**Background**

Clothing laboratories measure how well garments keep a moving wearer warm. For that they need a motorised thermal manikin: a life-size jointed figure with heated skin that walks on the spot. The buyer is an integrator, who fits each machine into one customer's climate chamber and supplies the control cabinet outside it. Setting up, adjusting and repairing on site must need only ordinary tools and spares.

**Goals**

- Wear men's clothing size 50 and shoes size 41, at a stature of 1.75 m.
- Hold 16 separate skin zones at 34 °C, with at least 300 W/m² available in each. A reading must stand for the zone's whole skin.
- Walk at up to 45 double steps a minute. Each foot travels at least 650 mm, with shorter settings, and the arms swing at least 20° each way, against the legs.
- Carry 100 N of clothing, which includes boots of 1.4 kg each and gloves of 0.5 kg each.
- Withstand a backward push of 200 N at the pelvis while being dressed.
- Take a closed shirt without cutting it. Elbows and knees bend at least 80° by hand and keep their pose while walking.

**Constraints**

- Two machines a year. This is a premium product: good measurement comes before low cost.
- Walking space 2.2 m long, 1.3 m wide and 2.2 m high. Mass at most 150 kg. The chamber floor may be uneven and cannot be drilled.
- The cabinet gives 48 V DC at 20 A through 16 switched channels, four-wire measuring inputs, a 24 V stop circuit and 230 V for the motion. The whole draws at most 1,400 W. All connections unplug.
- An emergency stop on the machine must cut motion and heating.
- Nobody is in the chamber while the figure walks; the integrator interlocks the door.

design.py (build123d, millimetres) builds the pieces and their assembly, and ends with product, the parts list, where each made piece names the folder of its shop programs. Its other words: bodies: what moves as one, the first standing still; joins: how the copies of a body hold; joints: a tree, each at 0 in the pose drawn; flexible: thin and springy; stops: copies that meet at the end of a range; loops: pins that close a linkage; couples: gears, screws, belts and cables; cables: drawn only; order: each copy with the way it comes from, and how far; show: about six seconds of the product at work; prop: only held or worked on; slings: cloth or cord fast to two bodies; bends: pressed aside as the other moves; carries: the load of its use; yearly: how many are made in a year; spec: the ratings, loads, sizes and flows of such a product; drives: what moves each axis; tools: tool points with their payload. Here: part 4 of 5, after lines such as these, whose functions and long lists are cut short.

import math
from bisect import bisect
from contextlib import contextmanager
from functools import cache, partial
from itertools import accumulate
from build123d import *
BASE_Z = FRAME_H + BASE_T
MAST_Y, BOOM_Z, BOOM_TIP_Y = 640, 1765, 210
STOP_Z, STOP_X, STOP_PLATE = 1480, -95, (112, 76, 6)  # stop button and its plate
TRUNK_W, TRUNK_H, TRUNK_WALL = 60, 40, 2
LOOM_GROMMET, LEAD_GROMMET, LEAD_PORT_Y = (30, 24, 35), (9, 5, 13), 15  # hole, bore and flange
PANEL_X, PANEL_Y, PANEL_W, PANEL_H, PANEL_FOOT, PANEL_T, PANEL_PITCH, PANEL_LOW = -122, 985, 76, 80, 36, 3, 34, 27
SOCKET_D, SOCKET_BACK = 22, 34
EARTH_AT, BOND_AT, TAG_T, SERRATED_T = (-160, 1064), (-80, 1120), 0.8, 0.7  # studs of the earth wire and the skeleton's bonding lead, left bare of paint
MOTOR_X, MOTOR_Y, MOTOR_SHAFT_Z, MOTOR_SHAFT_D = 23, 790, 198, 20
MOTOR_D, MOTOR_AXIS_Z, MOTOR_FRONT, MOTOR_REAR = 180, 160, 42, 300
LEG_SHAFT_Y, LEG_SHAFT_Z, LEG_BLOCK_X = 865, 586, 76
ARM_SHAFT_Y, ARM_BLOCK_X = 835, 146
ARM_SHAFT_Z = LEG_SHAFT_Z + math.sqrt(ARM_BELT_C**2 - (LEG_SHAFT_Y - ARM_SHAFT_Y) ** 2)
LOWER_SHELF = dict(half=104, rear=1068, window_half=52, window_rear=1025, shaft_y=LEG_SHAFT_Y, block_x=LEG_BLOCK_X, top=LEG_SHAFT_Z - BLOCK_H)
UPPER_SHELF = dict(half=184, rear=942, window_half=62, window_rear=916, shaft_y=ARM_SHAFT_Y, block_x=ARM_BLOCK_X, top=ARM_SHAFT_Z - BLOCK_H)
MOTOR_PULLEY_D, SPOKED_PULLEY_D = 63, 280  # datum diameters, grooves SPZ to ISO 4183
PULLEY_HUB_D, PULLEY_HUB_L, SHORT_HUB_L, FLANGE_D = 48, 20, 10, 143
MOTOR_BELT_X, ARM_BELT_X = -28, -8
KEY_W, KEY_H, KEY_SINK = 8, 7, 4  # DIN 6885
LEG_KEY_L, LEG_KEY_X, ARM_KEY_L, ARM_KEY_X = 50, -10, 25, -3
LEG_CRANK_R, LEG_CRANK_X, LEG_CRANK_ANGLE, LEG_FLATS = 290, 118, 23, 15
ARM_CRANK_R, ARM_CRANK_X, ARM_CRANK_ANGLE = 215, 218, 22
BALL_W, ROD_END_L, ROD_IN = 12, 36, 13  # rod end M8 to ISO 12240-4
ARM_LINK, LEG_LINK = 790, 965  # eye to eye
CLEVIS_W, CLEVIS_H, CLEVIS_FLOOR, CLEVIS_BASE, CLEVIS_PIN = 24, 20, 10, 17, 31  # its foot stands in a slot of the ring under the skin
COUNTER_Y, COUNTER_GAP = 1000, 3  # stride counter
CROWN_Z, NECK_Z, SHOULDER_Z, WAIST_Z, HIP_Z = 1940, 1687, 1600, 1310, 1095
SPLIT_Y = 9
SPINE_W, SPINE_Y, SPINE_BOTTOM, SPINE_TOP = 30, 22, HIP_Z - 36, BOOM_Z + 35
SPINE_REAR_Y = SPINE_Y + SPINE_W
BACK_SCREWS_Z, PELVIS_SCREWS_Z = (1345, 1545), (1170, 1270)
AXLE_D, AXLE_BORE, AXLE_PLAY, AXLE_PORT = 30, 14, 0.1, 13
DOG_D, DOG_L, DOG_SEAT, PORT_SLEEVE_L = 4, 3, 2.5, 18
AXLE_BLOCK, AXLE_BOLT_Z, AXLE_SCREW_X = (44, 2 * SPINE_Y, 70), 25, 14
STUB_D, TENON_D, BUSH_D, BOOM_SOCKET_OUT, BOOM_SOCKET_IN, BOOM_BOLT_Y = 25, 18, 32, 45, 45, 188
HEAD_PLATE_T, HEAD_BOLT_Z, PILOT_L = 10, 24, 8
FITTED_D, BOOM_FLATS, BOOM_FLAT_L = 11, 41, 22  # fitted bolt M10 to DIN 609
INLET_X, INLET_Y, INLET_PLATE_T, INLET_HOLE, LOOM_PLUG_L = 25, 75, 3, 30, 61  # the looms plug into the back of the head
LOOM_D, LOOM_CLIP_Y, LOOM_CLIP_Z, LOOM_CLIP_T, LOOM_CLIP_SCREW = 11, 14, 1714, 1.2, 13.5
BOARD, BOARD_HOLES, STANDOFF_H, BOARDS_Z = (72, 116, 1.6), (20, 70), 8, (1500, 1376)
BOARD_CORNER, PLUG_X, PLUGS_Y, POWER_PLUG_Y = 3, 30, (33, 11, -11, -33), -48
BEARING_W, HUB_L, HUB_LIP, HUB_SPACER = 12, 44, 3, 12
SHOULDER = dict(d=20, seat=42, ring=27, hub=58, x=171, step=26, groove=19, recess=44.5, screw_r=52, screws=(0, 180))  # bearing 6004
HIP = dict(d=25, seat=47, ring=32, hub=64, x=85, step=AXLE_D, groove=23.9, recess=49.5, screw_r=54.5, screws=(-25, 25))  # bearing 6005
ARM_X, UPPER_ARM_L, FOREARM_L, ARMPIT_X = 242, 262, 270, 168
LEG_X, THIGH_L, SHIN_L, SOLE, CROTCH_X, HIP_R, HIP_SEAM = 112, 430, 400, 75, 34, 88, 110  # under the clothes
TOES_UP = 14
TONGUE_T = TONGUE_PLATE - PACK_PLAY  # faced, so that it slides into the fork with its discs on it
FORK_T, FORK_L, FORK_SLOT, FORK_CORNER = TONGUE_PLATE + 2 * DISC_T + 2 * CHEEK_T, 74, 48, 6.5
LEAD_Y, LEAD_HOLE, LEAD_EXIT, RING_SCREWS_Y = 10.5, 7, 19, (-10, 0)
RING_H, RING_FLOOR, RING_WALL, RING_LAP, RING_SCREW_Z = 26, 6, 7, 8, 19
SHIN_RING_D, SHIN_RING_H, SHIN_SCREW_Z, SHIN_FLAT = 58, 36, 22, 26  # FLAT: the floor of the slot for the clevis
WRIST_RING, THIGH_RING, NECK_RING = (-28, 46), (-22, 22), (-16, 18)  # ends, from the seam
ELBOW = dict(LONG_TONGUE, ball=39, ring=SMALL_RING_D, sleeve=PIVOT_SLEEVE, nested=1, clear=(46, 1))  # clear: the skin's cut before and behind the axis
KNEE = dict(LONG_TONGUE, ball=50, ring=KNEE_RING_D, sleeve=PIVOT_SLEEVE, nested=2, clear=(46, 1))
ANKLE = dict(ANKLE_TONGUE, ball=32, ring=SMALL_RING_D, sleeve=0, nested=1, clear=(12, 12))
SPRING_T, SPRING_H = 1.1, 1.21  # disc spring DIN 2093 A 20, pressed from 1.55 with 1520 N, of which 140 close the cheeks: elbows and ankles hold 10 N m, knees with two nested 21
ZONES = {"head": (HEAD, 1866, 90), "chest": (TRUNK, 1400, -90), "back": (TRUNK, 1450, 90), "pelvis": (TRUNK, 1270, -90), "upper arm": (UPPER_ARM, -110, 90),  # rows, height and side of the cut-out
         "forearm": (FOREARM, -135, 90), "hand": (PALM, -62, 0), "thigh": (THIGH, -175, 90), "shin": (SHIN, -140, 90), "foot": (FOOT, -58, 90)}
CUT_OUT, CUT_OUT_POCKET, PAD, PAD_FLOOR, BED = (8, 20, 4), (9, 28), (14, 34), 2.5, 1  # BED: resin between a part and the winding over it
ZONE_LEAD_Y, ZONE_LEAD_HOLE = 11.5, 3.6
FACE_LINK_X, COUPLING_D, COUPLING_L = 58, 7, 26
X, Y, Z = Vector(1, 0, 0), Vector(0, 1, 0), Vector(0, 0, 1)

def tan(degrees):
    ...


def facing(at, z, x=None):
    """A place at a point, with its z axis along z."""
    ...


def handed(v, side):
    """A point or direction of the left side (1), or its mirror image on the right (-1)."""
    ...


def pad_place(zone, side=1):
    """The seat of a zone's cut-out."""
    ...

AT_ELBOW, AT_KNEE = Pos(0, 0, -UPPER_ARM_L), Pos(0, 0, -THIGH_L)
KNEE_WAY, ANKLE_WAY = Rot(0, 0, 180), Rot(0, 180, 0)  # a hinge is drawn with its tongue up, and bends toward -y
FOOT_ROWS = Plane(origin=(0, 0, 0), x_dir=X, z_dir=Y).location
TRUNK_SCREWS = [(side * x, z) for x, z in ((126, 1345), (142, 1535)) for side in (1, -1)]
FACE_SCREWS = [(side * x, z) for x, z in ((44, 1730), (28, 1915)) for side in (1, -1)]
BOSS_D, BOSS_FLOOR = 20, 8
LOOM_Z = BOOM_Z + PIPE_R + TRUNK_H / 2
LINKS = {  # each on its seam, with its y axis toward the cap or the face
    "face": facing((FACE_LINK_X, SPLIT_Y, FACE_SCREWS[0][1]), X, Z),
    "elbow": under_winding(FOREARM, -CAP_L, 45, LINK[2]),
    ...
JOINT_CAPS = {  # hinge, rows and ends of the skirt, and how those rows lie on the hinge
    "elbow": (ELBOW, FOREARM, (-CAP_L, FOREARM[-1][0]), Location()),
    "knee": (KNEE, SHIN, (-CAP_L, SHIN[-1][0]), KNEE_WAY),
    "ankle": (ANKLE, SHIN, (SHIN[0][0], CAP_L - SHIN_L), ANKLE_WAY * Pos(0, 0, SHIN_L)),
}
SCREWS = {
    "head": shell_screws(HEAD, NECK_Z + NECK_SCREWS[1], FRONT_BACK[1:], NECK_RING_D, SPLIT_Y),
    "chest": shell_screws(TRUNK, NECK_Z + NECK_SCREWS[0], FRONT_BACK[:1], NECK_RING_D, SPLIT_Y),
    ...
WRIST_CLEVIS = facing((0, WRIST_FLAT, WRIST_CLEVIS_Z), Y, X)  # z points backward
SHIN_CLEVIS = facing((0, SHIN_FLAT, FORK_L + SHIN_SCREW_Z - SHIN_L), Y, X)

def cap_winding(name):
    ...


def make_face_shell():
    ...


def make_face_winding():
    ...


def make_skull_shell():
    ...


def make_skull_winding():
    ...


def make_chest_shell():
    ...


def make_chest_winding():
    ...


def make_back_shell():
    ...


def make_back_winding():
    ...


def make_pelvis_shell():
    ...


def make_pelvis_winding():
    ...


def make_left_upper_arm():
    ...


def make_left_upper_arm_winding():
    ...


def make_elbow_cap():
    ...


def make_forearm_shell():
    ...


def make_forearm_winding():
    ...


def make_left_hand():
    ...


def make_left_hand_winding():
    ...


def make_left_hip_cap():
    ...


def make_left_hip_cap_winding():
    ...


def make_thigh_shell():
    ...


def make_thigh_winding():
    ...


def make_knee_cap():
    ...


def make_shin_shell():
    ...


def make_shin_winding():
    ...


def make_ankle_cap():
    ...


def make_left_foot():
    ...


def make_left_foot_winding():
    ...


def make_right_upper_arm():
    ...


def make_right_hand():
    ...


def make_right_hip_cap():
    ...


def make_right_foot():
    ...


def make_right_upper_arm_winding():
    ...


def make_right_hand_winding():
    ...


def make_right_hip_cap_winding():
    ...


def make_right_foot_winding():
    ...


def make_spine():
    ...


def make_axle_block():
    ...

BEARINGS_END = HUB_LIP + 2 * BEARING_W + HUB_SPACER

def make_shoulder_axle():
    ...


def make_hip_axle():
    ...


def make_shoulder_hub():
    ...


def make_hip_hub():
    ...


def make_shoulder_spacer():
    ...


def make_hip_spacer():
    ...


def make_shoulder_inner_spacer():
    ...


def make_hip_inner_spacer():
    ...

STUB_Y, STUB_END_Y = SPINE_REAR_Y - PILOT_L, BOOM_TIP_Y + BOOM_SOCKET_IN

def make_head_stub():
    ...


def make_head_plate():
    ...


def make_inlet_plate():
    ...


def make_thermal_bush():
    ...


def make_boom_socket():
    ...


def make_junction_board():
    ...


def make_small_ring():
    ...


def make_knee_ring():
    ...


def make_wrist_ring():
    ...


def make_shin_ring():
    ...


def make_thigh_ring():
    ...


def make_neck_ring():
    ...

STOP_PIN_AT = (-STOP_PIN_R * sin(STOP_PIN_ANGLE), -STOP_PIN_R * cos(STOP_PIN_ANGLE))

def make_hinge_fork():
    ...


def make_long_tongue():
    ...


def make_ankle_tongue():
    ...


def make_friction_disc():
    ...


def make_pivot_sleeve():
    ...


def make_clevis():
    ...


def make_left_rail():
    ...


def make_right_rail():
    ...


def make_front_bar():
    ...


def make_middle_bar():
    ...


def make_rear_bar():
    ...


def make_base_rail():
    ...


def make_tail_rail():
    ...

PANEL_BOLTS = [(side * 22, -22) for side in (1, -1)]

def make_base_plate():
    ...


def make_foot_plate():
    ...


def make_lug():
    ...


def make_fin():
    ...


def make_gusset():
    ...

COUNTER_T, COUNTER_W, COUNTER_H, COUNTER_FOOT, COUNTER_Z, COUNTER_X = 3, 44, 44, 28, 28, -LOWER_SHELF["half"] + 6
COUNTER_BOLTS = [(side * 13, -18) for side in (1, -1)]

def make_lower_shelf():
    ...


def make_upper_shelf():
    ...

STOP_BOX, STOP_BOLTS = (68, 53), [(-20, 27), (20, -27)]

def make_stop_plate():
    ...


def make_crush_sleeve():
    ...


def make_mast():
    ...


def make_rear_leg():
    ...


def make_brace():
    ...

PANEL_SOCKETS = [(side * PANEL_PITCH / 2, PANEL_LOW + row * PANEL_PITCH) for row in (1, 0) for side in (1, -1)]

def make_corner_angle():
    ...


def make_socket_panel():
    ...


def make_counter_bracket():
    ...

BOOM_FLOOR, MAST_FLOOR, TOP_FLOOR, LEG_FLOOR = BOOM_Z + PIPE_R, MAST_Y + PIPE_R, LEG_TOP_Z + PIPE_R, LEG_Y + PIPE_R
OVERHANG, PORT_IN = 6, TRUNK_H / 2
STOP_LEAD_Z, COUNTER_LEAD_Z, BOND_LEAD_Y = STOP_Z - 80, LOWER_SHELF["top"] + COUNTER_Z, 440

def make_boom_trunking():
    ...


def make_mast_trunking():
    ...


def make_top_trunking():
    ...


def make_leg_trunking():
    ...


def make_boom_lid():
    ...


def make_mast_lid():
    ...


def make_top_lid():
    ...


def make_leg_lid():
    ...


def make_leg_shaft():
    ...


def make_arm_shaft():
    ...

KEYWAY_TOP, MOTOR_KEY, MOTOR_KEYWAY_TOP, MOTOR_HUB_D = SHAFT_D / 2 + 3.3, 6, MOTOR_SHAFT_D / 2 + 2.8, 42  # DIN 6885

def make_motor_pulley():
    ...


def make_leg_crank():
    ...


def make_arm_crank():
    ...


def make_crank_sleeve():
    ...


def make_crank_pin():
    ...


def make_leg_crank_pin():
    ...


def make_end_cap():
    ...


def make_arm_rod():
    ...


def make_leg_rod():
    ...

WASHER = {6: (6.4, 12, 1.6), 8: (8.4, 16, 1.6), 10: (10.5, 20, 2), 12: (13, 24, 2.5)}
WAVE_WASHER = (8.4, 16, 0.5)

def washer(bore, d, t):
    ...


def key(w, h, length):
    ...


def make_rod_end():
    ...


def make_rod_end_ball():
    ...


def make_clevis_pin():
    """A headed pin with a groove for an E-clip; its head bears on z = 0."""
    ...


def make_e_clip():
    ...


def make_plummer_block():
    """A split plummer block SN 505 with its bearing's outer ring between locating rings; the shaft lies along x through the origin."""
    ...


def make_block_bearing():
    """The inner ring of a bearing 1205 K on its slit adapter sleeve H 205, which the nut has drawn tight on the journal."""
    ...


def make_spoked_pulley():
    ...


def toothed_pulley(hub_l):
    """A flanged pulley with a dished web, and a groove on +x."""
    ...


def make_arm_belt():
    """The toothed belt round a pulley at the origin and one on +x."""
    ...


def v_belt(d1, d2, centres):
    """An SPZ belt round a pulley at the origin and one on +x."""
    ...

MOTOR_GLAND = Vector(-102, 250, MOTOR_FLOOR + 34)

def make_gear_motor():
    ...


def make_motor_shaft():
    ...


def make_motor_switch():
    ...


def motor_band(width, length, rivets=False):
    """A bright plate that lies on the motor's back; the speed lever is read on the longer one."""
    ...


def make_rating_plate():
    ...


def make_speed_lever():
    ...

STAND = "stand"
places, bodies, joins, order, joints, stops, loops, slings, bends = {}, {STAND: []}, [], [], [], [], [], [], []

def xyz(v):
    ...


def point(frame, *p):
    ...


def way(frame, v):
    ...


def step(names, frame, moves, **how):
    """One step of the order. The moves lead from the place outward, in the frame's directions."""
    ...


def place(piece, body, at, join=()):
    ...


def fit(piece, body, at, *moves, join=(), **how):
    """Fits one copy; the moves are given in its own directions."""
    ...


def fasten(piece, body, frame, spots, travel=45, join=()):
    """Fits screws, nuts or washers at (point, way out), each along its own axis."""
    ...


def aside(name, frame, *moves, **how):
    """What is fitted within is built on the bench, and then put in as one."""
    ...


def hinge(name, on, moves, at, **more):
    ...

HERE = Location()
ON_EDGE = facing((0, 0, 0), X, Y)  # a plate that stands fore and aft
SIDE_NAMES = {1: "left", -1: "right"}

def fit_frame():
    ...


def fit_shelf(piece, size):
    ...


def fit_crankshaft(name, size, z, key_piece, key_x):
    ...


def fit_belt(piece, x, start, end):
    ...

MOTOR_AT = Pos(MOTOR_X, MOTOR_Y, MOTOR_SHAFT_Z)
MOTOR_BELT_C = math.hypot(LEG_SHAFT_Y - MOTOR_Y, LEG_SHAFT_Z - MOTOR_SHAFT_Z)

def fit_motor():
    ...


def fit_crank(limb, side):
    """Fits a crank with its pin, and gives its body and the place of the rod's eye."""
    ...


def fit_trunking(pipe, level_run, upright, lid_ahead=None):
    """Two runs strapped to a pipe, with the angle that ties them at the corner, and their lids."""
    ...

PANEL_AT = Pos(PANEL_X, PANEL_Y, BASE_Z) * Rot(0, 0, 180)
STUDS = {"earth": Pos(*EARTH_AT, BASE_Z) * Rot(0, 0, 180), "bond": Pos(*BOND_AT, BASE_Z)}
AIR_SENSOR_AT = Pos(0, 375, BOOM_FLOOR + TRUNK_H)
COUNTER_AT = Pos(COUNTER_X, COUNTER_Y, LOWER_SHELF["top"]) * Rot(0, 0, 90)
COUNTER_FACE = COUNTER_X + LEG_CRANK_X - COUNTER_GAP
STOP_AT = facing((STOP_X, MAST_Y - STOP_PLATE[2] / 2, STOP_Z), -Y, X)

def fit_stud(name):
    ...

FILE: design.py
def fit_electrics():
    fit("Socket panel", STAND, PANEL_AT, Z * 40)
    fasten("Bracket bolt", STAND, PANEL_AT, [((x, y, PANEL_T), Z) for x, y in PANEL_BOLTS], 90)
    for piece, (x, z) in zip(("Loom socket", "Loom socket", "Signal socket", "Motor socket"), PANEL_SOCKETS):
        fasten(piece, STAND, PANEL_AT, [((x, 0, z), Y)], 60)
        fit("Socket nut", STAND, PANEL_AT * facing((x, -PANEL_T, z), -Y, Z), Z * 50)
    fit_stud("earth")
    fit_stud("bond")
    fit("Counter bracket", STAND, COUNTER_AT, Z * 40)
    fasten("Bracket bolt", STAND, COUNTER_AT, [((x, y, COUNTER_T), Z) for x, y in COUNTER_BOLTS])
    with aside("stride sensor", COUNTER_AT, Y * 60):
        fasten("Stride sensor", STAND, COUNTER_AT, [((0, COUNTER_FACE, COUNTER_Z), Y)])
        fasten("Sensor nut", STAND, COUNTER_AT, [((0, 0, COUNTER_Z), Y)])
    fasten("Sensor nut", STAND, COUNTER_AT, [((0, -COUNTER_T, COUNTER_Z), -Y)], 28)
    step([place("Stop box", STAND, STOP_AT), place("Stop button", "stop button", STOP_AT * Pos(0, 0, STOP_BOX[1] + 11))], STOP_AT, [Z * 40])
    fasten("Stop box screw", STAND, STOP_AT, [((x, y, 2.5), Z) for x, y in STOP_BOLTS], 80)
    joints.append({"name": "emergency stop", "type": "slide", "on": STAND, "moves": "stop button", "at": point(STOP_AT, 0, 0, STOP_BOX[1]), "axis": way(STOP_AT, -Z), "range": [0, 5],
                   "holds_by": ["Stop button-1", "Stop box-1"]})


def fit_shell_screws(name, body, frame, side=1):
    return [fit(f"Shell screw {length}", body, frame * facing(handed(at, side), handed(out, side)), Z * 100) for at, out, length in SCREWS[name]]


def fit_shell(piece, body, frame, zone=None, side=1, plugs=(), sockets=()):
    """A shell is fitted from outside with its cut-out and the contacts at its seams; then it is wound and coated."""
    shell = fit(piece, body, frame)
    parts = [("Thermal cut-out", (FOOT_ROWS if zone == "foot" else HERE) * pad_place(zone, side))] if zone else []
    for part, at in parts + [("Seam plug", at) for at in plugs] + [("Seam socket", LINKS[name]) for name in sockets]:
        fit(part, body, frame * at, Z * 20, join=[(shell, "glue")])
    fit(f"{piece.removesuffix(' shell')} winding", body, frame, in_place="wound", join=[(shell, "glue")])
    return shell


COUPLINGS = {  # middles of the couplings in a left limb; the first of each leads to that shell's own zone
    "shoulder": [(-14, y, -59) for y in (9, 0, -9)], "elbow": [(x, -8, -147) for x in (-5, 5)], "wrist": [(0, 0, WRIST_RING[0] + 14)],
    "hip": [(36, y, -58) for y in (9, 0, -9)], "knee": [(x, -LEAD_Y, -133) for x in (-5, 5)], "ankle": [(-7, -79, -54)],
}


def stow_couplings(name, body, frame, side, *moves):
    """The leads beyond a coupling are long enough to plug it outside the shell; then it is pushed in."""
    for at in COUPLINGS[name]:
        coupling = place("Lead coupling", body, frame * facing(handed(at, side), Y if name == "ankle" else Z))
        step([coupling], frame, [handed(move, side) for move in moves])


def fit_hub(name, size, side, body):
    """Two bearings, pressed into a hub by their outer rings. The hub slides onto the axle, where a circlip holds the inner rings and their spacer against the shoulder."""
    z = SHOULDER_Z if size is SHOULDER else HIP_Z
    at = Pos(0, 0, z) * Rot(POSE[name, side], 0, 0) * facing((side * size["x"], 0, 0), X * side, Z * side)
    title, axle_name = name.capitalize(), f"{name.capitalize()} axle-1"
    with aside(f"{SIDE_NAMES[side]} {name} hub", at, Z * 60):
        housing = fit(f"{title} hub", body, at)
        for offset in (HUB_LIP, BEARINGS_END - BEARING_W):
            rings = [place(f"{title} bearing outer ring", body, at * Pos(0, 0, offset), [(housing, "press")]), place(f"{title} bearing inner ring", STAND, at * Pos(0, 0, offset))]
            step(rings, at, [Z * 60])
            if offset == HUB_LIP:
                fit(f"{title} spacer", body, at * Pos(0, 0, HUB_LIP + BEARING_W), Z * 50)
                fit(f"{title} inner spacer", STAND, at * Pos(0, 0, HUB_LIP + BEARING_W), Z * 50)
        fit(f"{title} bore circlip", body, at * Pos(0, 0, BEARINGS_END), Z * 20, join=[(housing, "snap")])
    fit(f"{title} circlip", STAND, at * Pos(0, 0, BEARINGS_END), Z * 20, join=[(axle_name, "snap")])
    fit("Axle bush", STAND, at * Pos(0, 0, HUB_L - 1), Z * 20, join=[(axle_name, "glue")])
    hinge(f"{SIDE_NAMES[side]} {name}", STAND, body, at.position, range=[round(a - POSE[name, side], 2) for a in SWING[name]])  # as far as the rod lets it; with the rod off, hips swing 90 degrees forward and arms all round


def fit_axle(name, z, holder, reach):
    fit(f"{name} axle", STAND, Pos(0, 0, z) * facing((0, 0, 0), X, -Z), Z * 480)
    fasten("Axle screw", STAND, Pos(0, 0, z), [((x, 0, AXLE_D / 2 - DOG_SEAT + 16), Z) for x in (-AXLE_SCREW_X, AXLE_SCREW_X)], reach)
    sleeve = place("Axle sleeve", STAND, facing((0, 1.5 - AXLE_BORE / 2, z), -Y), [(holder, "glue")])  # lines the lead hole through block and axle
    step([sleeve], HERE, [-Y * (PORT_SLEEVE_L + 4), Z * reach])


def board_place(z):
    return facing((0, SPINE_Y - STANDOFF_H, z), -Y, X)


def fit_spine_screws(heights):
    for piece, rise in (("Washer M6", 0), ("Spine screw", WASHER[6][2])):
        fasten(piece, STAND, HERE, [((0, SPINE_REAR_Y + BOSS_FLOOR + rise, z), Y) for z in heights], 100)


def fit_inserts(shell, screws):
    fasten("Shell insert", STAND, HERE, [((x, SPLIT_Y, z), Y) for x, z in screws], join=[(shell, "press")])  # melted in


def fit_seam_screws(screws):
    fasten("Seam screw", STAND, HERE, [((x, SPLIT_Y + BOSS_FLOOR, z), Y) for x, z in screws], 130)


def inlet_place(side):
    return facing((side * INLET_X, INLET_Y, LOOM_Z), Y, -X)


def fit_trunk():
    """The limbs' leads are drawn through the axles with bare contacts, and their couplings clipped on, while the chest is open."""
    fit("Spine", STAND, Pos(0, SPINE_Y + SPINE_W / 2, SPINE_BOTTOM))
    holders = {}
    for z in (HIP_Z, SHOULDER_Z):
        holders[z] = fit("Axle block", STAND, Pos(0, 0, z), -Y * 40)
        fasten("Axle block screw", STAND, Pos(0, 0, z), [((0, -AXLE_BLOCK[1] / 2, dz), -Y) for dz in (-AXLE_BOLT_Z, AXLE_BOLT_Z)], 80)
    with aside("pelvis", HERE, -Z * 300):
        fit_shell("Pelvis shell", STAND, HERE, "pelvis")
    fit_spine_screws(PELVIS_SCREWS_Z)
    fit_axle("Hip", HIP_Z, holders[HIP_Z], WAIST_Z - HIP_Z + 20)
    fit_axle("Shoulder", SHOULDER_Z, holders[SHOULDER_Z], 40)
    for side, label in SIDE_NAMES.items():
        fit_hub("hip", HIP, side, f"{label} thigh")
        fit_hub("shoulder", SHOULDER, side, f"{label} upper arm")
    for z in BOARDS_Z:
        posts = [(sx * BOARD_HOLES[0] / 2, sy * BOARD_HOLES[1] / 2) for sx in (1, -1) for sy in (1, -1)]
        fasten("Standoff", STAND, board_place(z), [((x, y, -STANDOFF_H), Z) for x, y in posts])
        fit("Junction board", STAND, board_place(z), Z * 40)
        fasten("Board screw", STAND, board_place(z), [((x, y, BOARD[2]), Z) for x, y in posts])
    with aside("back", HERE, Y * 150):
        fit_shell("Back shell", STAND, HERE, "back")
    fit_spine_screws(BACK_SCREWS_Z)
    fit("Neck ring", STAND, Pos(0, SPLIT_Y, NECK_Z + NECK_RING[0]), Z * 140)
    fit_shell_screws("back", STAND, HERE)
    with aside("head mount", HERE, Y * 60):
        stub = fit("Head stub", STAND, facing((0, STUB_Y, BOOM_Z), Y, X))
        fit("Head plate", STAND, facing((0, SPINE_REAR_Y, BOOM_Z), Y, Z), -Z * 40, join=[(stub, "weld")])
        fit("Inlet plate", STAND, facing((0, INLET_Y, BOOM_Z), -Y, X), Y * 40, join=[(stub, "weld")])
        for side in (1, -1):
            fit("Head socket", STAND, inlet_place(side), Z * 60)
            fit("Socket nut", STAND, inlet_place(side) * facing((0, 0, -INLET_PLATE_T), -Z, X), Z * 50)
    for piece, rise in (("Washer M8", 0), ("Head screw", WASHER[8][2])):
        fasten(piece, STAND, HERE, [((0, SPINE_Y - rise, BOOM_Z + dz), -Y) for dz in (-HEAD_BOLT_Z, HEAD_BOLT_Z)], 60)
    for side in (1, -1):
        clip = facing((side * SPINE_W / 2, LOOM_CLIP_Y, LOOM_CLIP_Z), X * side, Y)
        fit("Loom clip", STAND, clip, Z * 30)
        fasten("Clip screw", STAND, clip, [((LOOM_CLIP_SCREW, 0, 2 * LOOM_CLIP_T), Z)])
    with aside("skull", HERE, Y * 280):
        fit_shell("Skull shell", STAND, HERE, "head", sockets=["face"])
    fit_shell_screws("head", STAND, HERE)
    with aside("chest", HERE, -Y * 150):
        fit_inserts(fit_shell("Chest shell", STAND, HERE, "chest"), TRUNK_SCREWS)
    fit_seam_screws(TRUNK_SCREWS)
    fit_shell_screws("chest", STAND, HERE)
    with aside("face", HERE, -Y * 120):
        fit_inserts(fit_shell("Face shell", STAND, HERE, plugs=[LINKS["face"]]), FACE_SCREWS)
    fit_seam_screws(FACE_SCREWS)


def hook_up():
    """One bolt and two plugs hold and feed the figure; they are undone to pull a shirt over its head."""
    for piece, x, travel in (("Boom bolt", BOOM_FLATS / 2, 80), ("Washer M10", -BOOM_FLATS / 2, 30), ("Lock nut M10", -BOOM_FLATS / 2 - WASHER[10][2], 30)):
        fasten(piece, STAND, HERE, [((x, BOOM_BOLT_Y, BOOM_Z), X * math.copysign(1, x))], travel)
    for side in (1, -1):
        fit("Loom plug", STAND, inlet_place(side) * Pos(0, 0, 4), Z * 32, -X * side * 80)


def fit_ring(piece, body, at, link, sleeve, length):
    """A ring, screwed to the end of a fork or tongue, and the sleeve that lines the lead hole through both."""
    ring = fit(piece, body, at, Z * 30)
    fasten("Ring screw", body, at, [((0, y, RING_FLOOR), Z) for y in RING_SCREWS_Y], 55)
    fit(sleeve, body, at * Pos(0, LEAD_Y, -length - 1), Z * (length + SHIN_RING_H + 10), join=[(link, "glue")])
    return ring


def fit_hinge(name, size, side, fork_at, fork_body, tongue_at, tongue_body):
    """A friction hinge under its cap, with a ring at each end; its leads are drawn through with bare contacts. Gives the copies that hold and stop it."""
    label, ring_piece = f"{SIDE_NAMES[side]} {name}", "Knee ring" if size is KNEE else "Small ring"
    fork = fit("Hinge fork", fork_body, fork_at)
    pin = fit("Stop pin", fork_body, fork_at * facing((-FORK_T / 2, *STOP_PIN_AT), X), Z * 40, join=[(fork, "press")])
    ring = fit_ring("Shin ring" if size is ANKLE else ring_piece, fork_body, fork_at * Pos(0, 0, -FORK_L) * Rot(0, 180, 0), fork, "Fork sleeve", FORK_L - FORK_SLOT)
    with aside(f"{label} cap", fork_at, Z * 120):
        cap = fit_shell(f"{name.capitalize()} cap", fork_body, fork_at, plugs=[JOINT_CAPS[name][-1] * LINKS[name]])
    joins.append([cap, ring, "glue"])
    kind = "Ankle" if size is ANKLE else "Long"
    with aside(f"{label} tongue", fork_at, Z * 90):  # the discs come out with the tongue when they are worn
        tongue = fit(f"{kind} tongue", tongue_body, tongue_at * Pos(-TONGUE_T / 2, 0, 0) * ON_EDGE)
        discs = fasten("Friction disc", tongue_body, tongue_at, [((s * (TONGUE_T / 2 + 0.05), 0, 0), X * s) for s in (1, -1)], join=[(tongue, "glue")])  # the nut closes the cheeks on them
    fit_ring(ring_piece, tongue_body, tongue_at * Pos(0, 0, size["shank"]), tongue, f"{kind} tongue sleeve", size["shank"] + LEAD_EXIT)
    out = X * side * way(fork_at, X)[0]
    seat = FORK_T / 2 + size["sleeve"]
    if size["sleeve"]:
        fasten("Pivot sleeve", fork_body, fork_at, [(out * s * (FORK_T / 2), out * s) for s in (1, -1)], 60)
    fasten("Long pivot bolt" if size["sleeve"] else "Short pivot bolt", fork_body, fork_at, [(-out * seat, -out)], 140)
    low = seat + WASHER[10][2]
    high = low + 2 * (SPRING_H + (size["nested"] - 1) * SPRING_T)
    fasten("Pivot washer", fork_body, fork_at, [(out * seat, out)], 50)
    for k in range(size["nested"]):
        fit("Disc spring", fork_body, fork_at * facing(out * (low + k * SPRING_T), out), Z * 50)
    for k in reversed(range(size["nested"])):
        fit("Disc spring", fork_body, fork_at * facing(out * (high - k * SPRING_T), -out), -Z * 50)
    fasten("Pivot washer", fork_body, fork_at, [(out * high, out)], 50)
    fasten("Pivot nut", fork_body, fork_at, [(out * (high + WASHER[10][2]), out)], 50)
    return label, [discs[0], fork], [pin, tongue]


def friction_joint(hinge_copies, on, moves, at, swing):
    label, friction, stop = hinge_copies
    hinge(label, on, moves, at.position, range=list(swing), holds_by=friction)
    stops.extend({"joint": label, "at": end, "between": stop} for end in swing)


def fit_clevis(body, at):
    fit("Clevis", body, at, Z * 40)
    fasten("Clevis screw", body, at, [((0, 0, CLEVIS_FLOOR), Z)], 60)


def swing_to(pivot_z, eye, pin, link):
    """The angle at which a limb hangs when its rod spans from the eye (y, z on the limb) to the crank pin."""
    reach, dy, dz = math.hypot(*eye), pin.Y, pivot_z - pin.Z
    span = math.hypot(dy, dz)
    return math.degrees(math.atan2(dy, dz) - math.acos((reach**2 + span**2 - link**2) / (2 * reach * span)) - math.atan2(eye[0], -eye[1]))


WRIST_EYE = (Pos(0, 0, -UPPER_ARM_L - FOREARM_L) * WRIST_CLEVIS * Pos(0, 0, CLEVIS_PIN)).position
SHIN_EYE = (AT_KNEE * SHIN_CLEVIS * Pos(0, 0, CLEVIS_PIN)).position
POSE, FRAMES, FRONT_SCREWS = {}, {STAND: HERE}, {}
SWING = {name: [swing_to(z, (eye.Y, eye.Z), shaft, link + reach) for reach in (radius + 0.1, -radius - 0.1)] for name, z, eye, shaft, link, radius in (  # between the cranks' dead centres
    ("shoulder", SHOULDER_Z, WRIST_EYE, Vector(0, ARM_SHAFT_Y, ARM_SHAFT_Z), ARM_LINK, ARM_CRANK_R), ("hip", HIP_Z, SHIN_EYE, Vector(0, LEG_SHAFT_Y, LEG_SHAFT_Z), LEG_LINK, LEG_CRANK_R))}


def fit_arm(side):
    label, title = SIDE_NAMES[side], SIDE_NAMES[side].capitalize()
    upper, fore = f"{label} upper arm", f"{label} forearm"
    shoulder = FRAMES[upper] = Pos(side * ARM_X, 0, SHOULDER_Z) * Rot(POSE["shoulder", side], 0, 0)
    elbow = FRAMES[fore] = shoulder * AT_ELBOW
    wrist = elbow * Pos(0, 0, -FOREARM_L)
    with aside(f"{label} arm", HERE, X * side * 120):
        friction_joint(fit_hinge("elbow", ELBOW, side, elbow, fore, elbow, upper), upper, fore, elbow, (-90, 0))
        with aside(f"{upper} shell", shoulder, Z * 130):
            fit_shell(f"{title} upper arm", upper, shoulder, "upper arm", side)
        fit_shell_screws("upper arm", upper, shoulder, side)
        stow_couplings("shoulder", upper, shoulder, side, Z * 59, -X * 90)
        with aside(f"{fore} shell", elbow, -Z * 60):
            fit_shell("Forearm shell", fore, elbow, "forearm", sockets=["elbow"])
            stow_couplings("elbow", fore, elbow, side, Z * 90)
        fit_shell_screws("forearm top", fore, elbow)
        fit("Wrist ring", fore, wrist * Pos(0, 0, WRIST_RING[0]), -Z * 80)
        fit_shell_screws("forearm end", fore, elbow)
        stow_couplings("wrist", fore, wrist, side, -Z * 40)
        with aside(f"{label} hand", wrist, -Z * 60):
            fit_shell(f"{title} hand", fore, wrist, "hand", side)
        fit_shell_screws("hand", fore, wrist)
        fit_clevis(fore, wrist * WRIST_CLEVIS)
    fit_shell_screws("shoulder", upper, shoulder, side)


def fit_leg(side):
    label, title = SIDE_NAMES[side], SIDE_NAMES[side].capitalize()
    thigh, shin, foot = (f"{label} {link}" for link in ("thigh", "shin", "foot"))
    hip = FRAMES[thigh] = Pos(side * LEG_X, 0, HIP_Z) * Rot(POSE["hip", side], 0, 0)
    knee = FRAMES[shin] = hip * AT_KNEE
    ankle = knee * Pos(0, 0, -SHIN_L)
    sole = FRAMES[foot] = ankle * Rot(-TOES_UP, 0, 0)
    with aside(f"{label} leg", HERE, X * side * 180):
        friction_joint(fit_hinge("knee", KNEE, side, knee * KNEE_WAY, shin, knee * KNEE_WAY, thigh), thigh, shin, knee, (0, 90))
        with aside(f"{thigh} shell", hip, Z * 130):
            fit_shell("Thigh shell", thigh, hip, "thigh", sockets=["hip"])
        fit_shell_screws("thigh end", thigh, hip)
        fit("Thigh ring", thigh, hip * Pos(0, 0, THIGH_RING[0] - HIP_SEAM), Z * 60)
        lower = fit_shell_screws("thigh top", thigh, hip)
        with aside(f"{label} hip cap", hip, Z * 60):
            fit_shell(f"{title} hip cap", thigh, hip, plugs=[LINKS["hip"]])
        FRONT_SCREWS[thigh] = lower[0], fit_shell_screws("hip cap", thigh, hip)[0]
        stow_couplings("hip", thigh, hip, side, Z * 58, -X * 140)
        with aside(f"{shin} shell", knee, -Z * 60):
            fit_shell("Shin shell", shin, knee, "shin", sockets=["knee", "ankle"])
            stow_couplings("knee", shin, knee, side, Z * 80)
        fit_shell_screws("shin top", shin, knee)
        with aside(f"{label} ankle", knee, -Z * 60):
            friction_joint(fit_hinge("ankle", ANKLE, side, ankle * ANKLE_WAY, shin, sole * ANKLE_WAY, foot), shin, foot, ankle, [TOES_UP + a for a in ANKLE["swing"]])
        fit_shell_screws("shin end", shin, knee)
        fit_clevis(shin, knee * SHIN_CLEVIS)
        with aside(f"{foot} shell", sole, -Z * 90):
            fit_shell(f"{title} foot", foot, sole, "foot", side)
            stow_couplings("ankle", foot, sole, side, Y * 79, Z * 80)
        fit_shell_screws("foot", foot, sole)
    fit_shell_screws("hip", thigh, hip, side)


def fit_rod(limb, side, crank, pin, link, eye):
    """A push rod between a crank pin and the clevis on a limb's link."""
    body = f"{SIDE_NAMES[side]} {limb} rod"
    a, b = pin.position, eye.position
    along = (b - a).normalized()
    line = facing(a, along, along.cross(X))
    length = (b - a).length
    with aside(body, HERE, X * side * 60, turn={"at": xyz(a), "axis": [1, 0, 0], "angle": math.copysign(2, -along.Z)}):
        fit(f"{limb.capitalize()} rod", body, line * Pos(0, 0, ROD_END_L - ROD_IN))
        for end, ball_body, ball_at in ((line * Rot(0, 180, 0), crank, pin), (line * Pos(0, 0, length), link, eye)):
            fit("Rod nut", body, end * Pos(0, 0, -ROD_END_L - 4), Z * 40)
            step([place("Rod end", body, end), place("Rod end ball", ball_body, ball_at)], end, [Z * 40])
    for piece, rise in (("Wave washer", 0), ("Wing nut", WAVE_WASHER[2])):
        fasten(piece, crank, pin, [((0, 0, BALL_W / 2 + rise), Z)])
    hinge_pin = fit("Clevis pin", link, eye * Pos(0, 0, CLEVIS_W / 2), Z * 60)
    fit("E-clip", link, eye * Pos(0, 0, -CLEVIS_W / 2 - 0.82), -X * 15, join=[(hinge_pin, "snap")])
    hinge(body, crank, body, a)
    loops.append({"between": [body, link], "at": xyz(b), "axis": [1, 0, 0]})


def dress():
    """The test clothing, put on while the figure is off its stand; the collar goes over the head stub first."""
    fit("Trouser seat", STAND, HERE, in_place="threaded")
    shirt = fit("Shirt body", STAND, HERE, in_place="threaded")
    fit("Cap", STAND, HERE, Z * 130, join=[("Skull winding-1", "rests"), ("Face winding-1", "rests")])
    for k, label in enumerate(SIDE_NAMES.values(), 1):
        title, upper, thigh, shin, foot = label.capitalize(), *(f"{label} {link}" for link in ("upper arm", "thigh", "shin", "foot"))
        fit(f"{title} sleeve", upper, FRAMES[upper], in_place="threaded")
        top = fit(f"{title} trouser top", thigh, FRAMES[thigh], in_place="threaded")
        leg = fit(f"{title} trouser leg", thigh, FRAMES[thigh], in_place="threaded", join=[(top, "sew")])
        fit(f"{title} trouser calf", shin, FRAMES[thigh], in_place="threaded", join=[(leg, "sew")])
        fit(f"{title} shoe", foot, FRAMES[foot], in_place="opened")
        slings.append([leg, thigh, shin])
        bends.extend([shirt, other] for other in (f"{title} hip cap-1", f"{title} hip cap winding-1", f"Thigh shell-{k}", f"Thigh winding-{k}", f"Thigh ring-{k}", *FRONT_SCREWS[thigh]))


def lay_out():
    fit_frame()
    fit_shelf("Lower shelf", LOWER_SHELF)
    fit_crankshaft("leg", LOWER_SHELF, LEG_SHAFT_Z, "Long key", LEG_KEY_X)
    fit_shelf("Upper shelf", UPPER_SHELF)
    fit_crankshaft("arm", UPPER_SHELF, ARM_SHAFT_Z, "Short key", ARM_KEY_X)
    fit_motor()
    fit_belt("Motor belt", MOTOR_BELT_X, (MOTOR_Y, MOTOR_SHAFT_Z), (LEG_SHAFT_Y, LEG_SHAFT_Z))
    fit_belt("Arm belt", ARM_BELT_X, (LEG_SHAFT_Y, LEG_SHAFT_Z), (ARM_SHAFT_Y, ARM_SHAFT_Z))
    fit_electrics()
    cranks = {(limb, side): fit_crank(limb, side) for limb in ("arm", "leg") for side in (1, -1)}
    fit_trunking("Mast-1", "boom", "mast")
    fit_trunking("Rear leg-1", "top", "leg", "Mast lid-1")
    fit("Air sensor", STAND, AIR_SENSOR_AT, Z * 20, join=[("Boom lid-1", "glue")])
    for side in (1, -1):
        POSE["shoulder", side] = swing_to(SHOULDER_Z, (WRIST_EYE.Y, WRIST_EYE.Z), cranks["arm", side][1].position, ARM_LINK)
        POSE["hip", side] = swing_to(HIP_Z, (SHIN_EYE.Y, SHIN_EYE.Z), cranks["leg", side][1].position, LEG_LINK)
    with aside("figure", HERE, -Y * 130):
        fit_trunk()
        for side in (1, -1):
            fit_leg(side)
            fit_arm(side)
        dress()
    hook_up()
    for side, label in SIDE_NAMES.items():
        fit_rod("arm", side, *cranks["arm", side], f"{label} forearm", FRAMES[f"{label} upper arm"] * facing(WRIST_EYE, X * side, Z))
        fit_rod("leg", side, *cranks["leg", side], f"{label} shin", FRAMES[f"{label} thigh"] * facing(SHIN_EYE, X * side, Z))


lay_out()


# ======================================================================== Cables

cables = []
LEAD_D, SIGNAL_D, FEED_D, MAINS_D, LEAD_PITCH = 3, 4, 5.5, 6.5, 3.2
FOLD_W, ARM_FOLD, THIGH_FOLD = 26, (-165, 50), (-290, 70)  # spare lead: each fold's lowest point in its limb, and its height
BLACK, GREY, EARTH = "black rubber", "grey plastic", "#9bb52a plastic"
SKIN_FRAMES = {zone: FOOT_ROWS if zone == "foot" else Pos(0, 0, -FOREARM_L) if zone == "hand" else HERE for zone in ZONES}


def on(body, *points, at=HERE):
    """Points of a body, given in its own frame."""
    return [(body, Vector(point(FRAMES[body] * at, *p))) for p in points]


def cable(d, finish, corners):
    """A cable that runs straight from corner to corner, and round each in a bend of 3.2 diameters."""
    ways = [(b - a).normalized() for (_, a), (_, b) in zip(corners, corners[1:])]
    through = []
    for (body, p), before, after in zip(corners, ways[:1] + ways, ways + ways[-1:]):
        cut = 3.2 * d * tan(before.get_angle(after) / 2)
        for q, along in ((p - before * cut, before), (p + after * cut, after)) if cut > 0.2 else ((p, after),):
            through.append([body, xyz(q), xyz(along)])
    cables.append({"d": d, "finish": finish, "through": through})


def lay_zone(zone, body, side, corners):
    """A zone's four-core lead, from its plug out through the wall: two cores heat, by way of the cut-out, and two sense at the winding's ends."""
    side = side if zone in ("upper arm", "hand", "foot") else 1  # the other shells serve both sides
    cable(LEAD_D, GREY, corners + on(body, (0, ZONE_LEAD_Y, -16), (0, ZONE_LEAD_Y, CUT_OUT[2]), at=SKIN_FRAMES[zone] * pad_place(zone, side)))


def couple(corners, name, k, body, side, at=HERE):
    """Ends a lead in a coupling, and gives the first corners of the lead beyond it."""
    middle, back = handed(COUPLINGS[name][k], side), Y if name == "ankle" else Z
    cable(LEAD_D, GREY, corners + on(body, *(middle + back * (COUPLING_L / 2 + run) for run in (7, 0)), at=at))
    return on(body, *(middle - back * (COUPLING_L / 2 + run) for run in (0, 7)), at=at)


def from_plug(board, side, row, y):
    z = BOARDS_Z[board] + PLUGS_Y[row]
    return on(STAND, (side * PLUG_X, SPINE_Y - STANDOFF_H - BOARD[2] - 7, z), (side * PLUG_X, y, z))


def through_axle(board, side, row, lane, axle_z, size):
    """From a plug into the front of a hollow axle, and along its bore, over whose length the lead takes the limb's swing as a twist."""
    y, z, up = -44 - 2 * LEAD_D * (lane + 1), axle_z + lane * LEAD_PITCH * (1 - 2 * board), 1 - 2 * board
    bend = [(side * PLUG_X, y, BOARDS_Z[board] + up * 60), (side * LEAD_PITCH / 2, y, z - up * 35), (side * LEAD_PITCH / 2, y, z)]
    return from_plug(board, side, row, y) + on(STAND, *bend, (side * LEAD_PITCH / 2, 0, z), (side * (size["x"] + HUB_L - 8), 0, z))


def through_hinge(size, x, tongue_body, tongue_at, fork_body, fork_at):
    """From beyond the tongue's ring to beyond the fork's."""
    return (on(tongue_body, (x, LEAD_Y, size["shank"] + RING_H + 6), (x, LEAD_Y, size["shank"]), (x, LEAD_Y, -LEAD_EXIT - 3), at=tongue_at)
            + on(fork_body, (x, LEAD_Y, -FORK_SLOT), (x, LEAD_Y, -FORK_L), (x, LEAD_Y, -FORK_L - RING_H), at=fork_at))


def spare_fold(lane, y, z, height):
    """An S of spare lead over a hinge. It feeds the hinge, and lets the coupling come out of the hub's seat to be plugged."""
    return [((2 * lane - 1) * LEAD_PITCH, y - ahead * FOLD_W, z + up * height) for ahead, up in ((2, 0), (1, 0), (1, 1), (0, 1))]


def lay_limbs(side):
    upper, fore, thigh, shin, foot = (f"{SIDE_NAMES[side]} {link}" for link in ("upper arm", "forearm", "thigh", "shin", "foot"))
    wrist = SKIN_FRAMES["hand"]

    def slack(body, *points, at=HERE):
        return on(body, *(handed(p, side) for p in points), at=at)

    for row, lane in enumerate((-1, 0, 1)):
        x, pair = lane * LEAD_PITCH, side * (lane - 0.5) * LEAD_PITCH
        arm = through_axle(0, side, row, lane, SHOULDER_Z, SHOULDER) + slack(upper, (COUPLINGS["shoulder"][row][0] + x, 0, x))
        leg = through_axle(1, side, 3 - row, lane, HIP_Z, HIP) + slack(thigh, (COUPLINGS["hip"][row][0] - x, 0, -x))
        arm, leg = couple(arm, "shoulder", row, upper, side), couple(leg, "hip", row, thigh, side)
        if lane < 0:
            lay_zone("upper arm", upper, side, arm + slack(upper, (-10, 12, -150), (-30, 28, -150)))
            lay_zone("thigh", thigh, side, leg + slack(thigh, (25, 30, -240), (0, 50, -240)))
            continue
        arm += slack(upper, *spare_fold(lane, LEAD_Y, *ARM_FOLD))
        arm = couple(arm + through_hinge(ELBOW, pair, upper, AT_ELBOW, fore, HERE), "elbow", lane, fore, side)
        leg += slack(thigh, *spare_fold(lane, -LEAD_Y, *THIGH_FOLD))
        leg = couple(leg + through_hinge(KNEE, -pair, thigh, AT_KNEE * KNEE_WAY, shin, KNEE_WAY), "knee", lane, shin, side)
        if lane == 0:
            lay_zone("forearm", fore, side, arm + slack(fore, (-12, -12, -200), (-12, 12, -200)))
            lay_zone("shin", shin, side, leg + slack(shin, (-12, -5, -220), (-12, 25, -220)))
        else:
            arm = couple(arm + slack(fore, (20, 0, -190), (0, 0, -214)), "wrist", 0, fore, side, wrist)
            lay_zone("hand", fore, side, arm + slack(fore, (6, -20, -56), (12, -16, -80), (12, 10, -80), at=wrist))
            leg += slack(shin, (32, -10, -190), (-10, -10, -255))
            leg += through_hinge(ANKLE, 0, foot, ANKLE_WAY, shin, Pos(0, 0, -SHIN_L) * ANKLE_WAY)[:0:-1]
            leg = couple(leg + slack(foot, (0, LEAD_Y, -64), (0, -30, -64)), "ankle", 0, foot, side)
            lay_zone("foot", foot, side, leg + slack(foot, (-7, -125, -54), (20, -125, -54), (20, -80, -50)))


def from_socket(k):
    x, z = PANEL_SOCKETS[k]
    return on(STAND, (x, -SOCKET_BACK, z), at=PANEL_AT)


def up_the_trunking(k, x, y, drop=0):
    """From the back of a socket, round the rear leg and into the foot of the trunking."""
    (_, start), = from_socket(k)
    return from_socket(k) + on(STAND, (start.X, y - 5, start.Z - drop), (x, y, start.Z - drop))


def from_tag(stud):
    """Out of the barrel of a stud's ring terminal."""
    return on(STAND, *((0, y, SERRATED_T + 2.2) for y in (18, 36)), at=STUDS[stud])

def lay_cables():
    outer, inner, wide, lane = PORT_IN + 3, PORT_IN - 7.5, TRUNK_H - TRUNK_WALL - LOOM_D / 2 - 0.3, LOOM_D / 2 + 0.1  # the looms lie on the outer side of each port, the thin leads on the inner
    plug_end, clip_x = INLET_Y + 4 + LOOM_PLUG_L, SPINE_W / 2 + LOOM_CLIP_T + LOOM_D / 2
    for board, side in enumerate((1, -1)):
        x, z, head_x = side * lane, BOARDS_Z[board], side * INLET_X
        cable(LOOM_D, BLACK, up_the_trunking(1 - board, x, LEG_FLOOR + outer, 16 * (1 - board)) + on(
            STAND, (x, LEG_FLOOR + outer, TOP_FLOOR + wide), (x, MAST_FLOOR + 160, TOP_FLOOR + wide), (x, MAST_FLOOR + 90, TOP_FLOOR + outer), (x, MAST_FLOOR + 8, TOP_FLOOR + outer),
            (x, MAST_FLOOR + 8, TOP_FLOOR + 100), (x, MAST_FLOOR + outer, TOP_FLOOR + 200), (x, MAST_FLOOR + outer, BOOM_FLOOR + wide), (x, 420, BOOM_FLOOR + wide),
            (side * 20, 360, LOOM_Z), (side * 7, 290, LOOM_Z), (side * 19, 200, LOOM_Z), (head_x, plug_end + 12, LOOM_Z), (head_x, plug_end, LOOM_Z)))  # with slack to unplug
        cable(LOOM_D, BLACK, on(
            STAND, (head_x, INLET_Y - SOCKET_BACK, LOOM_Z), (head_x, -2, LOOM_Z), (side * clip_x, LOOM_CLIP_Y, LOOM_CLIP_Z + 14), (side * clip_x, LOOM_CLIP_Y, NECK_Z + 5), (side * LOOM_D, -76, SHOULDER_Z),
            (-16 * board, -76, z + 50 + 30 * board), (0, -76, z), (0, 3, z)))
        cable(FEED_D, BLACK, on(STAND, (0, -4, z), (0, -26, z - 18), (0, -26, z + POWER_PLUG_Y), (0, 0, z + POWER_PLUG_Y)))  # the feed cores part from the loom at its plug
    low, up = BOOM_FLOOR + LEAD_PORT_Y, LEG_FLOOR + inner
    sag = [(-INLET_X, plug_end - 14, LOOM_Z - 10), (-INLET_X, plug_end - 14, 1752), (-30, 220, 1735), (-30, 260, 1726), (-30, 300, 1723), (-30, 355, 1728), (-48, BOND_LEAD_Y, 1750)]
    cable(SIGNAL_D, BLACK, on(  # from the earth screw of a loom plug, whose shell bonds the skeleton, to the base
        STAND, *sag, (-48, BOND_LEAD_Y, low), (2, BOND_LEAD_Y, low), (2, MAST_FLOOR + inner, low), (2, MAST_FLOOR + inner, BOOM_FLOOR - 80), (18, MAST_FLOOR + 8, BOOM_FLOOR - 160),
        (18, MAST_FLOOR + 8, TOP_FLOOR + inner), (2.2, MAST_FLOOR + 32, TOP_FLOOR + inner), (2.2, up, TOP_FLOOR + inner), (2.2, up, BASE_Z + 10), (BOND_AT[0], up, BASE_Z + 10)) + from_tag("bond")[::-1])
    for side in (1, -1):
        lay_limbs(side)
    lay_zone("head", STAND, 1, from_plug(0, 1, 3, -64) + on(STAND, (PLUG_X + 6, -64, 1610), (34, -12, NECK_Z - 20), (34, -12, 1850), (0, 50, 1874)))
    lay_zone("back", STAND, 1, from_plug(0, -1, 3, -16) + on(STAND, (-56, -16, 1470), (-56, 60, 1490), (-20, 70, 1480)))
    lay_zone("chest", STAND, 1, from_plug(1, 1, 0, -70) + on(STAND, (90, -70, 1420), (90, -80, 1470), (30, -92, 1440)))  # with slack to plug it while the chest stands open
    lay_zone("pelvis", STAND, 1, from_plug(1, -1, 0, -70) + on(STAND, (-PLUG_X, -70, 1330)))
    gland = MOTOR_AT.position + MOTOR_GLAND
    cable(MAINS_D, BLACK, from_socket(3) + on(STAND, (from_socket(3)[0][1].X, gland.Y, gland.Z - 10), gland))
    cable(2.5, EARTH, from_socket(3) + on(STAND, (EARTH_AT[0] + 22, EARTH_AT[1] - 38, BASE_Z + 20)) + from_tag("earth")[::-1])
    side_y, lead_y = MAST_FLOOR + LEAD_PORT_Y, MAST_Y - STOP_PLATE[2] / 2 - 13.5
    cable(SIGNAL_D, GREY, up_the_trunking(2, -2.2, up) + on(
        STAND, (-2.2, up, TOP_FLOOR + inner), (-2.2, MAST_FLOOR + 34, TOP_FLOOR + inner), (-14, side_y - 4, TOP_FLOOR + inner), (-14, side_y, STOP_LEAD_Z), (STOP_X, side_y, STOP_LEAD_Z), (STOP_X, lead_y, STOP_LEAD_Z), (STOP_X, lead_y, STOP_Z - STOP_BOX[0] / 2 - 14)))
    y, z, tail = LEG_FLOOR + LEAD_PORT_Y, COUNTER_LEAD_Z, COUNTER_X - COUNTER_FACE + 42
    cable(SIGNAL_D, GREY, up_the_trunking(2, -14, y) + on(STAND, (-14, y, z), (tail + 16, y, z), (tail + 16, COUNTER_Y, z), (tail, COUNTER_Y, z)))
    lid, end = BOOM_FLOOR + TRUNK_H + 1.2, MAST_FLOOR + TRUNK_H + OVERHANG + 8
    coils = [(0, 380, lid), (0, 395, lid), (14, 440, lid + 7), (-16, 480, lid), (16, 540, lid), (-12, 580, lid + 3), (14, 620, lid + 8), (0, 680, lid), (0, end, lid)]
    cable(2, "white plastic", up_the_trunking(2, -6, up + 1.5) + on(
        STAND, (-6, up + 1.5, TOP_FLOOR + inner + 1.5), (-6, MAST_FLOOR + 33, TOP_FLOOR + inner + 1.5), (-20, side_y + 8, TOP_FLOOR + inner + 1.5), (-20, side_y + 16, BOOM_FLOOR - 160),
        (0, side_y + 16, BOOM_FLOOR - 80), (0, side_y + 14.5, BOOM_FLOOR - 20), (0, side_y + 14.5, lid - 18), (0, end, lid - 18), *coils[::-1]))


lay_cables()

if __name__ == "__main__":
    assembly = Compound(children=[
        *[at * make_left_rail() for at in places["Left rail"]],  # Left rail
        *[at * make_right_rail() for at in places["Right rail"]],  # Right rail
        *[at * make_front_bar() for at in places["Front bar"]],  # Front bar
        *[at * make_middle_bar() for at in places["Middle bar"]],  # Middle bar
        *[at * make_rear_bar() for at in places["Rear bar"]],  # Rear bar
        *[at * make_base_plate() for at in places["Base plate"]],  # Base plate
        *[at * make_base_rail() for at in places["Base rail"]],  # Base rail
        *[at * make_tail_rail() for at in places["Tail rail"]],  # Tail rail
        *[at * make_mast() for at in places["Mast"]],  # Mast
        *[at * make_rear_leg() for at in places["Rear leg"]],  # Rear leg
        *[at * make_brace() for at in places["Brace"]],  # Brace
        *[at * make_foot_plate() for at in places["Foot plate"]],  # Foot plate
        *[at * make_lug() for at in places["Lug"]],  # Lug
        *[at * make_crush_sleeve() for at in places["Crush sleeve"]],  # Crush sleeve
        *[at * make_fin() for at in places["Fin"]],  # Fin
        *[at * make_gusset() for at in places["Gusset"]],  # Gusset
        *[at * make_lower_shelf() for at in places["Lower shelf"]],  # Lower shelf
        *[at * make_upper_shelf() for at in places["Upper shelf"]],  # Upper shelf
        *[at * make_stop_plate() for at in places["Stop plate"]],  # Stop plate
        *[at * make_boom_socket() for at in places["Boom socket"]],  # Boom socket
        *[at * make_socket_panel() for at in places["Socket panel"]],  # Socket panel
        *[at * make_counter_bracket() for at in places["Counter bracket"]],  # Counter bracket
        *[at * make_corner_angle() for at in places["Corner angle"]],  # Corner angle
        *[at * make_boom_trunking() for at in places["Boom trunking"]],  # Boom trunking
        *[at * make_mast_trunking() for at in places["Mast trunking"]],  # Mast trunking
        *[at * make_top_trunking() for at in places["Top trunking"]],  # Top trunking
        *[at * make_leg_trunking() for at in places["Leg trunking"]],  # Leg trunking
        *[at * make_boom_lid() for at in places["Boom lid"]],  # Boom lid
        *[at * make_mast_lid() for at in places["Mast lid"]],  # Mast lid
        *[at * make_top_lid() for at in places["Top lid"]],  # Top lid
        *[at * make_leg_lid() for at in places["Leg lid"]],  # Leg lid
        *[at * make_leg_shaft() for at in places["Leg shaft"]],  # Leg shaft
        *[at * make_arm_shaft() for at in places["Arm shaft"]],  # Arm shaft
        *[at * make_motor_pulley() for at in places["Motor pulley"]],  # Motor pulley
        *[at * make_leg_crank() for at in places["Leg crank"]],  # Leg crank
        *[at * make_arm_crank() for at in places["Arm crank"]],  # Arm crank
        *[at * make_crank_sleeve() for at in places["Crank sleeve"]],  # Crank sleeve
        *[at * make_crank_pin() for at in places["Crank pin"]],  # Crank pin
        *[at * make_leg_crank_pin() for at in places["Leg crank pin"]],  # Leg crank pin
        *[at * make_end_cap() for at in places["End cap"]],  # End cap
        *[at * make_arm_rod() for at in places["Arm rod"]],  # Arm rod
        *[at * make_leg_rod() for at in places["Leg rod"]],  # Leg rod
        *[at * make_clevis() for at in places["Clevis"]],  # Clevis
        *[at * make_spine() for at in places["Spine"]],  # Spine
        *[at * make_axle_block() for at in places["Axle block"]],  # Axle block
        *[at * make_shoulder_axle() for at in places["Shoulder axle"]],  # Shoulder axle
        *[at * make_hip_axle() for at in places["Hip axle"]],  # Hip axle
        *[at * make_shoulder_hub() for at in places["Shoulder hub"]],  # Shoulder hub
        *[at * make_hip_hub() for at in places["Hip hub"]],  # Hip hub
        *[at * make_shoulder_spacer() for at in places["Shoulder spacer"]],  # Shoulder spacer
        *[at * make_hip_spacer() for at in places["Hip spacer"]],  # Hip spacer
        *[at * make_shoulder_inner_spacer() for at in places["Shoulder inner spacer"]],  # Shoulder inner spacer
        *[at * make_hip_inner_spacer() for at in places["Hip inner spacer"]],  # Hip inner spacer
        *[at * make_head_stub() for at in places["Head stub"]],  # Head stub
        *[at * make_head_plate() for at in places["Head plate"]],  # Head plate
        *[at * make_inlet_plate() for at in places["Inlet plate"]],  # Inlet plate
        *[at * make_thermal_bush() for at in places["Thermal bush"]],  # Thermal bush
        *[at * make_junction_board() for at in places["Junction board"]],  # Junction board
        *[at * make_small_ring() for at in places["Small ring"]],  # Small ring
        *[at * make_knee_ring() for at in places["Knee ring"]],  # Knee ring
        *[at * make_wrist_ring() for at in places["Wrist ring"]],  # Wrist ring
        *[at * make_shin_ring() for at in places["Shin ring"]],  # Shin ring
        *[at * make_thigh_ring() for at in places["Thigh ring"]],  # Thigh ring
        *[at * make_neck_ring() for at in places["Neck ring"]],  # Neck ring
        *[at * make_hinge_fork() for at in places["Hinge fork"]],  # Hinge fork
        *[at * make_long_tongue() for at in places["Long tongue"]],  # Long tongue
        *[at * make_ankle_tongue() for at in places["Ankle tongue"]],  # Ankle tongue
        *[at * make_friction_disc() for at in places["Friction disc"]],  # Friction disc
        *[at * make_pivot_sleeve() for at in places["Pivot sleeve"]],  # Pivot sleeve
        *[at * make_face_shell() for at in places["Face shell"]],  # Face shell
        *[at * make_skull_shell() for at in places["Skull shell"]],  # Skull shell
        *[at * make_chest_shell() for at in places["Chest shell"]],  # Chest shell
        *[at * make_back_shell() for at in places["Back shell"]],  # Back shell
        *[at * make_pelvis_shell() for at in places["Pelvis shell"]],  # Pelvis shell
        *[at * make_left_upper_arm() for at in places["Left upper arm"]],  # Left upper arm
        *[at * make_right_upper_arm() for at in places["Right upper arm"]],  # Right upper arm
        *[at * make_elbow_cap() for at in places["Elbow cap"]],  # Elbow cap
        *[at * make_forearm_shell() for at in places["Forearm shell"]],  # Forearm shell
        *[at * make_left_hand() for at in places["Left hand"]],  # Left hand
        *[at * make_right_hand() for at in places["Right hand"]],  # Right hand
        *[at * make_left_hip_cap() for at in places["Left hip cap"]],  # Left hip cap
        *[at * make_right_hip_cap() for at in places["Right hip cap"]],  # Right hip cap
        *[at * make_thigh_shell() for at in places["Thigh shell"]],  # Thigh shell
        *[at * make_knee_cap() for at in places["Knee cap"]],  # Knee cap
        *[at * make_shin_shell() for at in places["Shin shell"]],  # Shin shell
        *[at * make_ankle_cap() for at in places["Ankle cap"]],  # Ankle cap
        *[at * make_left_foot() for at in places["Left foot"]],  # Left foot
        *[at * make_right_foot() for at in places["Right foot"]],  # Right foot
        *[at * make_face_winding() for at in places["Face winding"]],  # Face winding
        *[at * make_skull_winding() for at in places["Skull winding"]],  # Skull winding
        *[at * make_chest_winding() for at in places["Chest winding"]],  # Chest winding
        *[at * make_back_winding() for at in places["Back winding"]],  # Back winding
        *[at * make_pelvis_winding() for at in places["Pelvis winding"]],  # Pelvis winding
        *[at * make_left_upper_arm_winding() for at in places["Left upper arm winding"]],  # Left upper arm winding
        *[at * make_right_upper_arm_winding() for at in places["Right upper arm winding"]],  # Right upper arm winding
        *[at * cap_winding("elbow") for at in places["Elbow cap winding"]],  # Elbow cap winding
        *[at * make_forearm_winding() for at in places["Forearm winding"]],  # Forearm winding
        *[at * make_left_hand_winding() for at in places["Left hand winding"]],  # Left hand winding
        *[at * make_right_hand_winding() for at in places["Right hand winding"]],  # Right hand winding
        *[at * make_left_hip_cap_winding() for at in places["Left hip cap winding"]],  # Left hip cap winding
        *[at * make_right_hip_cap_winding() for at in places["Right hip cap winding"]],  # Right hip cap winding
        *[at * make_thigh_winding() for at in places["Thigh winding"]],  # Thigh winding
        *[at * cap_winding("knee") for at in places["Knee cap winding"]],  # Knee cap winding
        *[at * make_shin_winding() for at in places["Shin winding"]],  # Shin winding
        *[at * cap_winding("ankle") for at in places["Ankle cap winding"]],  # Ankle cap winding
        *[at * make_left_foot_winding() for at in places["Left foot winding"]],  # Left foot winding
        *[at * make_right_foot_winding() for at in places["Right foot winding"]],  # Right foot winding
        *[at * make_gear_motor() for at in places["Gear motor"]],  # Gear motor
        *[at * make_motor_shaft() for at in places["Motor shaft"]],  # Motor shaft
        *[at * make_motor_switch() for at in places["Motor switch"]],  # Motor switch
        *[at * motor_band(MOTOR_D / 2, 56) for at in places["Speed scale"]],  # Speed scale
        *[at * motor_band(66, 36, True) for at in places["Motor plate"]],  # Motor plate
        *[at * make_rating_plate() for at in places["Rating plate"]],  # Rating plate
        *[at * make_speed_lever() for at in places["Speed lever"]],  # Speed lever
        *[at * make_plummer_block() for at in places["Plummer block"]],  # Plummer block
        *[at * make_block_bearing() for at in places["Block bearing"]],  # Block bearing
        *[at * make_spoked_pulley() for at in places["Spoked pulley"]],  # Spoked pulley
        *[at * toothed_pulley(PULLEY_HUB_L) for at in places["Toothed pulley"]],  # Toothed pulley
        *[at * toothed_pulley(SHORT_HUB_L) for at in places["Arm pulley"]],  # Arm pulley
        *[at * v_belt(MOTOR_PULLEY_D, SPOKED_PULLEY_D, MOTOR_BELT_C) for at in places["Motor belt"]],  # Motor belt
        *[at * make_arm_belt() for at in places["Arm belt"]],  # Arm belt
        *[at * key(KEY_W, KEY_H, LEG_KEY_L) for at in places["Long key"]],  # Long key
        *[at * key(KEY_W, KEY_H, ARM_KEY_L) for at in places["Short key"]],  # Short key
        *[at * key(MOTOR_KEY, MOTOR_KEY, 28) for at in places["Motor key"]],  # Motor key
        *[at * make_rod_end() for at in places["Rod end"]],  # Rod end
        *[at * make_rod_end_ball() for at in places["Rod end ball"]],  # Rod end ball
        *[at * make_clevis_pin() for at in places["Clevis pin"]],  # Clevis pin
        *[at * make_e_clip() for at in places["E-clip"]],  # E-clip
        *[at * washer(SHOULDER["d"], SHOULDER["ring"], BEARING_W) for at in places["Shoulder bearing inner ring"]],  # Shoulder bearing inner ring
        *[at * washer(SHOULDER["ring"] + 0.4, SHOULDER["seat"], BEARING_W) for at in places["Shoulder bearing outer ring"]],  # Shoulder bearing outer ring
        *[at * washer(HIP["d"], HIP["ring"], BEARING_W) for at in places["Hip bearing inner ring"]],  # Hip bearing inner ring
        *[at * washer(HIP["ring"] + 0.4, HIP["seat"], BEARING_W) for at in places["Hip bearing outer ring"]],  # Hip bearing outer ring
